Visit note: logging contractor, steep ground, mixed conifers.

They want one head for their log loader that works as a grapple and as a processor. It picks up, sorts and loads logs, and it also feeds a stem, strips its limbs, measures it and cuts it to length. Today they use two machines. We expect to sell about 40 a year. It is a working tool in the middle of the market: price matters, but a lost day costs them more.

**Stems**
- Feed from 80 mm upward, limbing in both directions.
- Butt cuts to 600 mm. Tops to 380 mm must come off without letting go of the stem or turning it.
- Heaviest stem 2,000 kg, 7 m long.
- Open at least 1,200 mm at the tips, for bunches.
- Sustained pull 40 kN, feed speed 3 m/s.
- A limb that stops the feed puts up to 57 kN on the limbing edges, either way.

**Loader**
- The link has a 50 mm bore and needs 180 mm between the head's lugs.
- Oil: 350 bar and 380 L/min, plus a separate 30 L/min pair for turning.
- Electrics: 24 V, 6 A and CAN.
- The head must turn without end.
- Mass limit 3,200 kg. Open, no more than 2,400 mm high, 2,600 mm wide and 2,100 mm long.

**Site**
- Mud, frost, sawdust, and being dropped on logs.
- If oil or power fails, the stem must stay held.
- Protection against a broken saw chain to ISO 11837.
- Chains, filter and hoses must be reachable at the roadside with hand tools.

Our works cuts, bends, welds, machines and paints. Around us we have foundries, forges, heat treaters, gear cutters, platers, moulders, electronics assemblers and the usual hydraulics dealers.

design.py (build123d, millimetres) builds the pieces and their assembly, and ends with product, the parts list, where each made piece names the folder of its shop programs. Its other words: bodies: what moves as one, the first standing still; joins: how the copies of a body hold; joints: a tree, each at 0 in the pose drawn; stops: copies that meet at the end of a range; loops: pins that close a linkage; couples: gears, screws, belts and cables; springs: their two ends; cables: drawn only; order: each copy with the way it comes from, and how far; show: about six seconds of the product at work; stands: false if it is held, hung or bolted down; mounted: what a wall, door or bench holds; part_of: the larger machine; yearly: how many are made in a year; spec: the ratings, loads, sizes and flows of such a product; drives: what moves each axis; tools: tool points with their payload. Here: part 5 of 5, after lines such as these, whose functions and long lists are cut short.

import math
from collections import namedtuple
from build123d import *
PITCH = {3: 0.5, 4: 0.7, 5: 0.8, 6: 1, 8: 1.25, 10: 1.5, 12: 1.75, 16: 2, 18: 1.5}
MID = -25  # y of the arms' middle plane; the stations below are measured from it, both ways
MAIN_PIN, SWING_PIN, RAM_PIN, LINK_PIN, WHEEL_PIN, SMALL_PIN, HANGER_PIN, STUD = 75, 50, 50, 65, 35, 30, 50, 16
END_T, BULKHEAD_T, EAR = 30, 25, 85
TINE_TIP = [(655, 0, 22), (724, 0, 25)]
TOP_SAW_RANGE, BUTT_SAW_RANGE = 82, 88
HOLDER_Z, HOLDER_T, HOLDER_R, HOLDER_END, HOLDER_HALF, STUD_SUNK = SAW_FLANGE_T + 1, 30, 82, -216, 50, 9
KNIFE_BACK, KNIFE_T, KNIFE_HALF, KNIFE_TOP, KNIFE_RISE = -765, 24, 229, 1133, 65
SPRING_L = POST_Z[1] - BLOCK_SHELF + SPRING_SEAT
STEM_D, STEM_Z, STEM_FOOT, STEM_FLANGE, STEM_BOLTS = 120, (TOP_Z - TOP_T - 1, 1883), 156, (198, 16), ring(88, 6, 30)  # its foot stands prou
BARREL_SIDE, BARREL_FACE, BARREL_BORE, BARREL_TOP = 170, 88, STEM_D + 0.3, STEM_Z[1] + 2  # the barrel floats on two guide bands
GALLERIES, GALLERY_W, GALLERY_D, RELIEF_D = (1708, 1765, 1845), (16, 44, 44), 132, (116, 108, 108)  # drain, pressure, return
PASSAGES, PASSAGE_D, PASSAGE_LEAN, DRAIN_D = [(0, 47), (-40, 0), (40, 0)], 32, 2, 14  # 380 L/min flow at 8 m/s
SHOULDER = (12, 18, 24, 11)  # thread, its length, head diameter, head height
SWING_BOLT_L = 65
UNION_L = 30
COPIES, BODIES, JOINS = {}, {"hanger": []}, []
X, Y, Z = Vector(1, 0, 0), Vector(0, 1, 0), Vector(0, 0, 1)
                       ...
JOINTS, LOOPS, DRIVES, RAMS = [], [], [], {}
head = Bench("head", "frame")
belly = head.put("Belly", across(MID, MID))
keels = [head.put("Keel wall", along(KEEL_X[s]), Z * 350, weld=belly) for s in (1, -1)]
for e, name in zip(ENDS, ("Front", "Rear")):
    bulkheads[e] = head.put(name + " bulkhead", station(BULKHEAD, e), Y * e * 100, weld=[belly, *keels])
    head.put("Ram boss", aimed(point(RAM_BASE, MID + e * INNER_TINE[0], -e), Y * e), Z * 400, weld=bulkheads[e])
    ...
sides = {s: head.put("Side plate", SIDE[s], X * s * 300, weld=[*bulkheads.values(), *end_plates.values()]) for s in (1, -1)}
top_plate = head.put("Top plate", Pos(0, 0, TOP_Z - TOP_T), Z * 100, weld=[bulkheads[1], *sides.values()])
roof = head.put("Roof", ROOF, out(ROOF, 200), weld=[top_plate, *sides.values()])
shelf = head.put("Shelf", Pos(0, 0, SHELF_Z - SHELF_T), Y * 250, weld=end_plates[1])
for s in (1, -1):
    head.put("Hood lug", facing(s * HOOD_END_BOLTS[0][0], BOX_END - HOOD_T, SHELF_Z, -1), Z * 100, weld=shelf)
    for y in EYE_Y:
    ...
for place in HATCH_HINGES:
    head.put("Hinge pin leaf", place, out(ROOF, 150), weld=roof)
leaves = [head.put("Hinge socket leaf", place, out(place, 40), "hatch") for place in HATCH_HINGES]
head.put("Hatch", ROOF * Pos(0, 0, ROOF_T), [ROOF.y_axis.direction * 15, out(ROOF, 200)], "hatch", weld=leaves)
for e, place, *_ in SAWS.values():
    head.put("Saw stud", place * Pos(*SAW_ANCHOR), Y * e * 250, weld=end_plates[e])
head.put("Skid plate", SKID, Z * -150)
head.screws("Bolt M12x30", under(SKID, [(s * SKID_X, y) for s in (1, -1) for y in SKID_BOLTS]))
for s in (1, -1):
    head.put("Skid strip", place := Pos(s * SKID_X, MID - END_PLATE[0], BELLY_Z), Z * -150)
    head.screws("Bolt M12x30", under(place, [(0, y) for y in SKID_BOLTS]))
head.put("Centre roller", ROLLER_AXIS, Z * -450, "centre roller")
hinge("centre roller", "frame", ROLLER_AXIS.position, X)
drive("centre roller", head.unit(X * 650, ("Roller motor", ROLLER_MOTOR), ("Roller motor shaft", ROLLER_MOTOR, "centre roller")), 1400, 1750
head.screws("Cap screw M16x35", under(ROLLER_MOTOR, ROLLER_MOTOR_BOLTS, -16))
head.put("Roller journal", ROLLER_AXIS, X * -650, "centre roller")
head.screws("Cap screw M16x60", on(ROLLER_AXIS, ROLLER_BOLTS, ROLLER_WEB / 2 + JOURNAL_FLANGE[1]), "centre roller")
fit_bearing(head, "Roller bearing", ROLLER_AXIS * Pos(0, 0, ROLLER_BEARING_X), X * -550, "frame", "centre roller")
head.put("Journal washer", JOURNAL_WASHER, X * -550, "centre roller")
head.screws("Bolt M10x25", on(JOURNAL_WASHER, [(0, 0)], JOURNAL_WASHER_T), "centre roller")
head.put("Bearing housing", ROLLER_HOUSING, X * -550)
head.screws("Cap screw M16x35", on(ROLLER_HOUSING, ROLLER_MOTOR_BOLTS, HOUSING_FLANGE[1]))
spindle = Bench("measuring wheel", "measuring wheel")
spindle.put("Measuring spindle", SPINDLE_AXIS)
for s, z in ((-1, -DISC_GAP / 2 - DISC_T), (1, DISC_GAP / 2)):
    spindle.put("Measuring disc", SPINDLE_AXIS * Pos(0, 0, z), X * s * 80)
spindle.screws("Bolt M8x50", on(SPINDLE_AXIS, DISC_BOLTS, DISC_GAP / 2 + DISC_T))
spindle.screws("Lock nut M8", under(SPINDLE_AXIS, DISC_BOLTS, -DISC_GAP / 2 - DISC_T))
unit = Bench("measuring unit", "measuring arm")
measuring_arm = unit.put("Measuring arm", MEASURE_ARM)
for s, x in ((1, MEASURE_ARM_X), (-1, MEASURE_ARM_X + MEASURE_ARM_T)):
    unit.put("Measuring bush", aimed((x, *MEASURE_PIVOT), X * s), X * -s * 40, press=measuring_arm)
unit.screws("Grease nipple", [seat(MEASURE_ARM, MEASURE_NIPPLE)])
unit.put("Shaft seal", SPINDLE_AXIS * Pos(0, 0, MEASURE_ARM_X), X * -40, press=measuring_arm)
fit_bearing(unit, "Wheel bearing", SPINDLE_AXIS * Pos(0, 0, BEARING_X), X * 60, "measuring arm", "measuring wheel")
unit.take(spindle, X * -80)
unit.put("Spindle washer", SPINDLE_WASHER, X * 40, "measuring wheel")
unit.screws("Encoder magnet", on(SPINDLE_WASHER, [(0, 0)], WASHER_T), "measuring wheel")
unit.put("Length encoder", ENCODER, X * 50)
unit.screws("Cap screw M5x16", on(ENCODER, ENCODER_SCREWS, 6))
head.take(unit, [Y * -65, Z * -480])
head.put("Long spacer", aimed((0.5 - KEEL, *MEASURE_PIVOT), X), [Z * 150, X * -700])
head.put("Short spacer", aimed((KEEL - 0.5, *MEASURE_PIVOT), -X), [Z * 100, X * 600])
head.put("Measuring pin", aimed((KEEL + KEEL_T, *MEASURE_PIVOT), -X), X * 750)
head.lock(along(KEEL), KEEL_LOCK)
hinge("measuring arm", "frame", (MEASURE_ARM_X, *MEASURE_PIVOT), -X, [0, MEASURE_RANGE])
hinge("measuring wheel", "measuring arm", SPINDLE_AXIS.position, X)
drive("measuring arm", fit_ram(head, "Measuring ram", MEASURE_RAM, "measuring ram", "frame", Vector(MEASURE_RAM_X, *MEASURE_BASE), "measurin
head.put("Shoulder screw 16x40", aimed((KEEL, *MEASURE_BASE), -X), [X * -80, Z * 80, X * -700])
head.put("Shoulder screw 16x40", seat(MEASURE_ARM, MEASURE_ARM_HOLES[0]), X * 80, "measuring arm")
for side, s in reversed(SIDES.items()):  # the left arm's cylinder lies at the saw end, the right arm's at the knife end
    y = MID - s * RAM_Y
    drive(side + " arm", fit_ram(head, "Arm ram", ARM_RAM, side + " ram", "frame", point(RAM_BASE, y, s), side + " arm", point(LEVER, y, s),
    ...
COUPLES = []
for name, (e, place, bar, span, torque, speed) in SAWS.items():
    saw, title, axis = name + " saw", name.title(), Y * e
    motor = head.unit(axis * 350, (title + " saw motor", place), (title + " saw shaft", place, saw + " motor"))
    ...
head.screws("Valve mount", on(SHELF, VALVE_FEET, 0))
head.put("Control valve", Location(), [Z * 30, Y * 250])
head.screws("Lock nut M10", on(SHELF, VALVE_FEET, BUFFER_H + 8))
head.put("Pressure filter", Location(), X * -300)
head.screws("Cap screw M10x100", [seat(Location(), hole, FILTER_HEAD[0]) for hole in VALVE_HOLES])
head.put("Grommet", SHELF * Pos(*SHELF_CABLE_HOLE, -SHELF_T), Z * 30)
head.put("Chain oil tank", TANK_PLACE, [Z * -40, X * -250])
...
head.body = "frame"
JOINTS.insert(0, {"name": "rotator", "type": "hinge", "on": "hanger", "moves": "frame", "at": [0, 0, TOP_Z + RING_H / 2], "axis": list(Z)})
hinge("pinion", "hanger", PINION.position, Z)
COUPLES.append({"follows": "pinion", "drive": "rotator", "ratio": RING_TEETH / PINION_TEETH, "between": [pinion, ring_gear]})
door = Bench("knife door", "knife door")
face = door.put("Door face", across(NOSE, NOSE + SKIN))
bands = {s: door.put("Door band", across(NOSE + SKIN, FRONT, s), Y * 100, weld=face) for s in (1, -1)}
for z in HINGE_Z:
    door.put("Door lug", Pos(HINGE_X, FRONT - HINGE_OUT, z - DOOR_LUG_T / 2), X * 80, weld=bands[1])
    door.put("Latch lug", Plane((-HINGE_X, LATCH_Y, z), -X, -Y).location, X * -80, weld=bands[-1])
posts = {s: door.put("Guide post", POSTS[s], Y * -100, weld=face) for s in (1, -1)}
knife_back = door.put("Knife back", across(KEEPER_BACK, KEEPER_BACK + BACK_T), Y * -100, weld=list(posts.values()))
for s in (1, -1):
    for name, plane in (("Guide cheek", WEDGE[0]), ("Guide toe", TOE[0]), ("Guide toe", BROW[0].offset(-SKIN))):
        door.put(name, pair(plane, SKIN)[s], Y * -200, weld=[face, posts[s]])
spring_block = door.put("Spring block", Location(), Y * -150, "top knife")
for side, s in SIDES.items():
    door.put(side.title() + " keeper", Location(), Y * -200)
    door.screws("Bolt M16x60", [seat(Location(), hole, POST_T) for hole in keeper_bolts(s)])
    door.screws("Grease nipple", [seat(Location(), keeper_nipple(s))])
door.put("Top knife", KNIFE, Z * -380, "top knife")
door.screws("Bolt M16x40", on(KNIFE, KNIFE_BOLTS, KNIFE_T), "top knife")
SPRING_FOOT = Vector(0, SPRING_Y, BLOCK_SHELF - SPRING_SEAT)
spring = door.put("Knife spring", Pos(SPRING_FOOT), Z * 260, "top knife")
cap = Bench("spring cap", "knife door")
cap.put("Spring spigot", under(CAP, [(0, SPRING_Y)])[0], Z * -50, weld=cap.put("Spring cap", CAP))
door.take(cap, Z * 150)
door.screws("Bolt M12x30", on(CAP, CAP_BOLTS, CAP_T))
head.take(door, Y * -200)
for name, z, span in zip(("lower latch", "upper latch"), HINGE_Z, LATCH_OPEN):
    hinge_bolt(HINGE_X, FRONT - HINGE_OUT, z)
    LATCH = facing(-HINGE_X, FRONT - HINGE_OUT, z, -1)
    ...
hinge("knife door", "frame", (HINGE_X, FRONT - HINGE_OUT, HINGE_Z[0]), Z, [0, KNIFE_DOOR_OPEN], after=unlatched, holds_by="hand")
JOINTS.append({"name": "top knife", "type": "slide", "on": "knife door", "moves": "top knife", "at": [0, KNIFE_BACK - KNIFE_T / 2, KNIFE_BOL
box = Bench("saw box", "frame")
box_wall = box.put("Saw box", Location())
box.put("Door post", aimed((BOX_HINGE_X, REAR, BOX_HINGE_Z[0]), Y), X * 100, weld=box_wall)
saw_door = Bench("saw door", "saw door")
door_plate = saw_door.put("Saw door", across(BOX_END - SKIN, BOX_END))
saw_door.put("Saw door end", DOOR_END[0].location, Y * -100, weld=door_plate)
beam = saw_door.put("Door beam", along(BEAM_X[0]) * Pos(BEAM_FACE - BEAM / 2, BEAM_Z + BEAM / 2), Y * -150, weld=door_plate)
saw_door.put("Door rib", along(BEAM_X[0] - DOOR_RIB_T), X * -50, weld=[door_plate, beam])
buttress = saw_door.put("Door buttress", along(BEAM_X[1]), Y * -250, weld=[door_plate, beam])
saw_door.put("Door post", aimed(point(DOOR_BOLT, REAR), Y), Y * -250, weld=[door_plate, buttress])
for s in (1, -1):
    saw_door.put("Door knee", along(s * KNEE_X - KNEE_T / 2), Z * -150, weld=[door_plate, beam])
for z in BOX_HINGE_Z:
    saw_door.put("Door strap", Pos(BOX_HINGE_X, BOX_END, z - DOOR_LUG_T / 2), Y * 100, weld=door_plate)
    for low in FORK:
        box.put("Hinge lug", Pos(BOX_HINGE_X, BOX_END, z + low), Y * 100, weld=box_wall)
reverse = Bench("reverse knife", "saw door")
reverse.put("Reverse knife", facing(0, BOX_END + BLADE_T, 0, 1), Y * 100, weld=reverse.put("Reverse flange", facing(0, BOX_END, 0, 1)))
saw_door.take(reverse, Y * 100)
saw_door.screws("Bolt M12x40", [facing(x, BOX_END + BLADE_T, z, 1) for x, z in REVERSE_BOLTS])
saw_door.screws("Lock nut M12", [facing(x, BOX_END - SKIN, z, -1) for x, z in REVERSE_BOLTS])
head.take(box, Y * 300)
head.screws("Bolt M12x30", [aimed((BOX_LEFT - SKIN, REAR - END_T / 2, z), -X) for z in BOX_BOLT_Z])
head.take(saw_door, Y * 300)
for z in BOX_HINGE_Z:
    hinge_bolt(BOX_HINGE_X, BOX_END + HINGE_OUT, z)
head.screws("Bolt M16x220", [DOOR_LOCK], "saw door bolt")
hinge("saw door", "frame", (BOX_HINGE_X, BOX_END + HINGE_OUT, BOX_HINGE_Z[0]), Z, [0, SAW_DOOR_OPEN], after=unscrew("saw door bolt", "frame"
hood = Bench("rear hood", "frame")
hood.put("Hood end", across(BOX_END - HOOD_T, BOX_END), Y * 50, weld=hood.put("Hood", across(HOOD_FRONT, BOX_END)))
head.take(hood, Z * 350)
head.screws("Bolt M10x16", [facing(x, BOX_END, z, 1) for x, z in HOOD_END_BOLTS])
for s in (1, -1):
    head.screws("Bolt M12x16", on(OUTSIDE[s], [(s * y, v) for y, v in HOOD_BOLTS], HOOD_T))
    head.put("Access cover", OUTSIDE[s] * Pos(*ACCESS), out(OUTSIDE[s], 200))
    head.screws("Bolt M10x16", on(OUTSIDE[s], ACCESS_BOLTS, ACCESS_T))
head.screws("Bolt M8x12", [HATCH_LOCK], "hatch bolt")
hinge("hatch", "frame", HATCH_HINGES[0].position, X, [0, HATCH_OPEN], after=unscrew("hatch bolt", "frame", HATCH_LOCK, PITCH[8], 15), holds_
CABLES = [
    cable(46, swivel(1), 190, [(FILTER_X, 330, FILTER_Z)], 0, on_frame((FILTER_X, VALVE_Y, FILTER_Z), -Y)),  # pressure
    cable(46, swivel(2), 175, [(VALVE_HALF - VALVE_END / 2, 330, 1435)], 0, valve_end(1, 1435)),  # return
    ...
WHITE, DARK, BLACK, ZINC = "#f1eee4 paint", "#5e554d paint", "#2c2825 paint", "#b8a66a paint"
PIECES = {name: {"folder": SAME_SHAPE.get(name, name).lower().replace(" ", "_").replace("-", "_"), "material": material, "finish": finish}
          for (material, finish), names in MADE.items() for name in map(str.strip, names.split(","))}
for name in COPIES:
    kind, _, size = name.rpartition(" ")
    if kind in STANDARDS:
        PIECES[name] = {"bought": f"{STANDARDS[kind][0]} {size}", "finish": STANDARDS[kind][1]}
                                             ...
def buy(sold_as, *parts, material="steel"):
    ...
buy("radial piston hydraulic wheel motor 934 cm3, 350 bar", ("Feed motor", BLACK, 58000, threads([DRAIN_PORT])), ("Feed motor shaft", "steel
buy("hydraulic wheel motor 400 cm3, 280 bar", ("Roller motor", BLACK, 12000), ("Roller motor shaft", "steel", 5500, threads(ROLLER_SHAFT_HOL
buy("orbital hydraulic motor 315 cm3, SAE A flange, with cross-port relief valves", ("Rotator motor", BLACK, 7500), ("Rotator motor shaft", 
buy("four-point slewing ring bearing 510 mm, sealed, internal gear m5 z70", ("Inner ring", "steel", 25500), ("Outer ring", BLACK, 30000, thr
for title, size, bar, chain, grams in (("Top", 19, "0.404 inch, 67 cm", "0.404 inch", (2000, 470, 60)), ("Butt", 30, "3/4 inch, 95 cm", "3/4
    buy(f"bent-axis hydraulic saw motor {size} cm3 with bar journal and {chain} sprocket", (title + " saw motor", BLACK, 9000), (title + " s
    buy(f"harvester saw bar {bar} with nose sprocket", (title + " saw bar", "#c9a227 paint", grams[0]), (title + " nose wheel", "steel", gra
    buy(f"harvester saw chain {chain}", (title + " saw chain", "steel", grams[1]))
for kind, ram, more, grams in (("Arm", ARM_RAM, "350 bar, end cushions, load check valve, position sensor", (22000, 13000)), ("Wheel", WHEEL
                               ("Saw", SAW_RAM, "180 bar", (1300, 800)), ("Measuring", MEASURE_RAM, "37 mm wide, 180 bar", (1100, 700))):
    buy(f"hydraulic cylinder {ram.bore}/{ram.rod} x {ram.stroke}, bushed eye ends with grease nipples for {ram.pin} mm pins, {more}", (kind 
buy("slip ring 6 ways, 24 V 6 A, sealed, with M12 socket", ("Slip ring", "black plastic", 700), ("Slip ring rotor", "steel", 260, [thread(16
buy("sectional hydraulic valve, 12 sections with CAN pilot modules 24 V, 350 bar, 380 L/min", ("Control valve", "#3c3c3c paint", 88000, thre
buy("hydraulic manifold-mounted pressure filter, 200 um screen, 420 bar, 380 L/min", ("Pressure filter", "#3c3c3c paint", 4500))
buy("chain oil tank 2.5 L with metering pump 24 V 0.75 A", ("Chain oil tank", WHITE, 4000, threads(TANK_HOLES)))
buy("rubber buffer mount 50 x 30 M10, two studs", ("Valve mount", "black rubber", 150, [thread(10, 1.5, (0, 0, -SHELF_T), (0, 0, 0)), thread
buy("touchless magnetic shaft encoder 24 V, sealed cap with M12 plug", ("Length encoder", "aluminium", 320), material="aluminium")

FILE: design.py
buy("magnet screw M10 x 20, the position marker of a touchless encoder", ("Encoder magnet", "steel", 25, [thread(10, PITCH[10], (0, 0, -20), (0, 0, 0))]), material="stainless steel")
buy("low-head socket screw DIN 7984 M10 x 25, 10.9", ("Low-head screw M10x25", "blackened steel", 21, [thread(10, PITCH[10], (0, 0, 0), (0, 0, -25))]))
buy("inductive proximity sensor M18 x 1, 24 V", ("Home sensor", "steel", 90, [thread(18, 1, (0, 0, -END_T - 20), (0, 0, HOLDER_Z - 3))]))
for name, pins in (("Power socket", "Y, 4 x 6 A and 4 x 0.5 A"), ("Panel socket", "A, 4 pins, 4 A")):
    buy(f"circular connector M12 {pins}, panel, front mount, with seal and flying lead", (name, "nickel", 14, [thread(16, 1.5, (0, 0, -9), (0, 0, 0))]), material="brass")
buy("thin lock nut M16 x 1.5", ("Socket nut", "nickel", 3, [thread(16, 1.5, (0, 0, 0), (0, 0, 3), False)]), material="brass")
buy("rubber grommet for a 40 mm hole, 40 x 32, 10 mm panel", ("Grommet", "black rubber", 12), material="rubber")
buy("grease nipple M10x1, DIN 71412 A, straight", ("Grease nipple", "zinc steel", 6.1, [thread(10, 1, (0, 0, -5.5), (0, 0, 0))]), material="zinc steel")
buy("hydraulic stud elbow fitting M18 x 1.5, ISO 8434-1", ("Elbow", "zinc steel", 130, [thread(18, 1.5, (0, 0, -12), (0, 0, 0))]))
buy("hydraulic bulkhead union M18 x 1.5, ISO 8434-1", ("Hose union", "zinc steel", 90, [thread(18, 1.5, (0, 0, -UNION_L), (0, 0, 0))]))
for name, sold_as, pitch in (("Sensor nut", "thin lock nut M18 x 1", 1), ("Union nut", "bulkhead nut M18 x 1.5, ISO 8434-1", 1.5)):
    buy(sold_as, (name, "steel", 8, [thread(18, pitch, (0, 0, 0), (0, 0, 4), False)]))
buy("hydraulic port adapter M18 x 1.5 with NBR sealing ring, ISO 9974-2", ("Port adapter", "zinc steel", 50, [thread(18, 1.5, (0, 0, -12), (0, 0, 0))]))
buy("hose fitting M10 x 1 with NBR sealing ring, for 6 mm hose", ("Oil nipple", "zinc steel", 16, [thread(10, 1, (0, 0, -8), (0, 0, 0))]))
for name, form, grams in (("Hose flange", "straight", 1100), ("Elbow flange", "90 degree", 1350)):
    buy(f"hydraulic flange adapter DN 32, {form}, 420 bar, with NBR O-ring, ISO 6162-2", (name, "zinc steel", grams))
buy("rotary swivel seal 120 x 131 x 4, polyurethane, 400 bar, for a groove to ISO 7425-2", ("Swivel seal", "#2a6db0 plastic", 10), material="TPU")
buy("slit guide band 120 x 125 x 9.5, PTFE and bronze, ISO 10766", ("Guide band", "#6a4a30 plastic", 27), material="PTFE")
buy("rotary shaft seal 40 x 52 x 7, type AS, NBR", ("Shaft seal", "black rubber", 10), material="rubber NBR")
buy("shim ring DIN 988 75 x 95 x 3", ("Pivot shim", "steel", 63))

for name, sold_as, grams in (("Roller bearing", "spherical roller bearing 50 x 90 x 28, sealed", (400, 300)), ("Wheel bearing", "double-row angular contact ball bearing 3306-2RS, 30 x 72 x 30.2", (330, 220)),
                             ("Saw bearing", "ball bearing 61818-2RS, 90 x 115 x 13, of a matched pair", (150, 130))):
    buy(sold_as, (name + " outer ring", "steel", grams[0]), (name + " inner ring", "steel", grams[1]))
buy("weld-on bullet hinge 16 x 80", ("Hinge pin leaf", WHITE, 75), ("Hinge socket leaf", WHITE, 50))
buy("swing bolt DIN 444 M16 x 65", ("Swing bolt", ZINC, 210, [thread(16, 2, (0, 0, 22), (0, 0, SWING_BOLT_L))]))
buy("shaft circlip DIN 471 90 x 3", ("Circlip", "blackened steel", 48), material="spring steel")
buy("parallel key DIN 6885 B 10 x 8 x 45", ("Key", "steel", 28))
for length, grams in ((25, 90), (30, 98), (40, 114)):
    screw, deep, *_ = SHOULDER
    buy(f"shoulder screw {STUD} x {length}, M{screw}, ISO 7379, 12.9", (f"Shoulder screw {STUD}x{length}", "blackened steel", grams, [thread(screw, PITCH[screw], (0, 0, -deep), (0, 0, 0))]))

STEM_KG, FEED_FORCE = 2000, 57000  # a 660 mm stem, the largest that the butt saw cuts, 7 m long, and the three wheels' stall force: both estimated
product = {
    "name": "Grapple processor head",
    "yearly": 40,
    "part_of": "log loader",
    "stands": False,
    "mounted": ["Hanger pin-1", "Hanger pin-2"],
    "pieces": PIECES,
    "bodies": BODIES,
    "joins": JOINS,
    "joints": JOINTS,
    "loops": LOOPS,
    "couples": COUPLES,
    "drives": DRIVES,
    "stops": [{"joint": "top knife", "at": z, "between": [spring_block, knife_back]} for z in (0, KNIFE_RISE)],
    "springs": [{"copy": spring, "from": ["top knife", list(SPRING_FOOT)], "to": ["knife door", list(SPRING_FOOT + Z * SPRING_L)]}],
    # Oil, 350 bar and 380 L/min from the carrier: swivel (pressure, return, drain), filter, valve. Two hoses lead from each valve section to its motor or cylinder:
    #   butt saw, left arm, left feed wheel, left swing, butt saw feed, top saw feed, measuring arm, centre roller, right arm, top saw, right swing, right feed wheel.
    #   Section reliefs: arms 210 bar, feed wheels and saw motors 350, centre roller 280, swing 225, saw feed 105, measuring arm 40. The three wheels together feed 3.8 m/s.
    #   The two arm sections take one command. When one arm is stopped, the timing link carries the other cylinder's whole push: 144 kN open, 275 kN closed.
    #   The cases of the feed, roller and saw motors drain to a gallery in the valve's end plates, and on through the swivel's drain passage.
    #   Chain oil: tank and pump, a hose to each bar holder, its drillings, the slot in the bar pad, the bar's oil hole and its groove.
    #   The carrier's own valve turns the rotator through the two unions in the spout, with 30 L/min. After a fifth is lost in motor and gears,
    #   it gives 2240 N m at its working 112 bar, and 2800 N m at the 140 bar of the motor's cross-port reliefs.
    #   Return and drain filters, the fuse and the bus's terminator are on the carrier.
    # 24 V, 6 A and CAN from the carrier: slip ring, socket 1 of the control module. The valve rail runs through the cab's stop button, on two wires of that cable,
    #   and every spool springs shut without it. Socket 2: valve rail (24 V, 4 A) and CAN to the pilot modules, and on to the position sensors of the arm and swing cylinders.
    #   Sockets 3 to 5: sensor rail (24 V, 0.2 A) and inputs for the length encoder and the saws' home sensors. Socket 6: chain oil pump (24 V, 0.75 A, switched on the board).
    "cables": CABLES,
    "order": head.steps,
    "tools": [{"on": tine, "at": list(point(TINE_TIP[0], MID, s)), "payload_kg": STEM_KG / 2} for tine, s in (("Inner tine-1", 1), ("Outer tine-1", -1))],  # each arm carries half
    "show": [
        {"move": {"rotator": 50, "measuring arm": 20}, "seconds": 1},
        {"move": {"right arm": 55}, "seconds": 1},
        {"move": {"right swing": 12, "left swing": 12, "measuring arm": 8, "top knife": 30}, "seconds": 0.5},
        {"move": {"right feed wheel": 540, "left feed wheel": 540, "centre roller": 1000, "measuring wheel": 1040}, "seconds": 1.2, "steady": True},
        {"move": {"butt saw": BUTT_SAW_RANGE, "butt saw motor": 1440}, "seconds": 0.7},
        {"move": {"butt saw": 0, "top saw": TOP_SAW_RANGE, "top saw motor": 1440}, "seconds": 0.7},
        {"move": {"top saw": 0}, "seconds": 0.4},
        {"move": {"right arm": 0, "right swing": 0, "left swing": 0, "measuring arm": 0, "top knife": 0, "rotator": 0}, "seconds": 1.2},
    ],
    "spec": {
        "grams": 2712000,
        "volts": 24,
        "loads": [{"on": "Top knife-1", "newtons": FEED_FORCE, "way": list(Y)}, {"on": "Reverse knife-1", "newtons": FEED_FORCE, "way": list(-Y)}],  # a limb stalls the feed
        "flows": [{"of": "oil", "bar": bar, "in": [0, BARREL_FACE - 5, z], "out": [*passage, STEM_Z[0] + 5], "bore": bore}
                  for bar, z, passage, bore in zip((3, 350, 20), GALLERIES, PASSAGES, (10, 25, 25))],  # drain, pressure and return through the swivel
    },
}
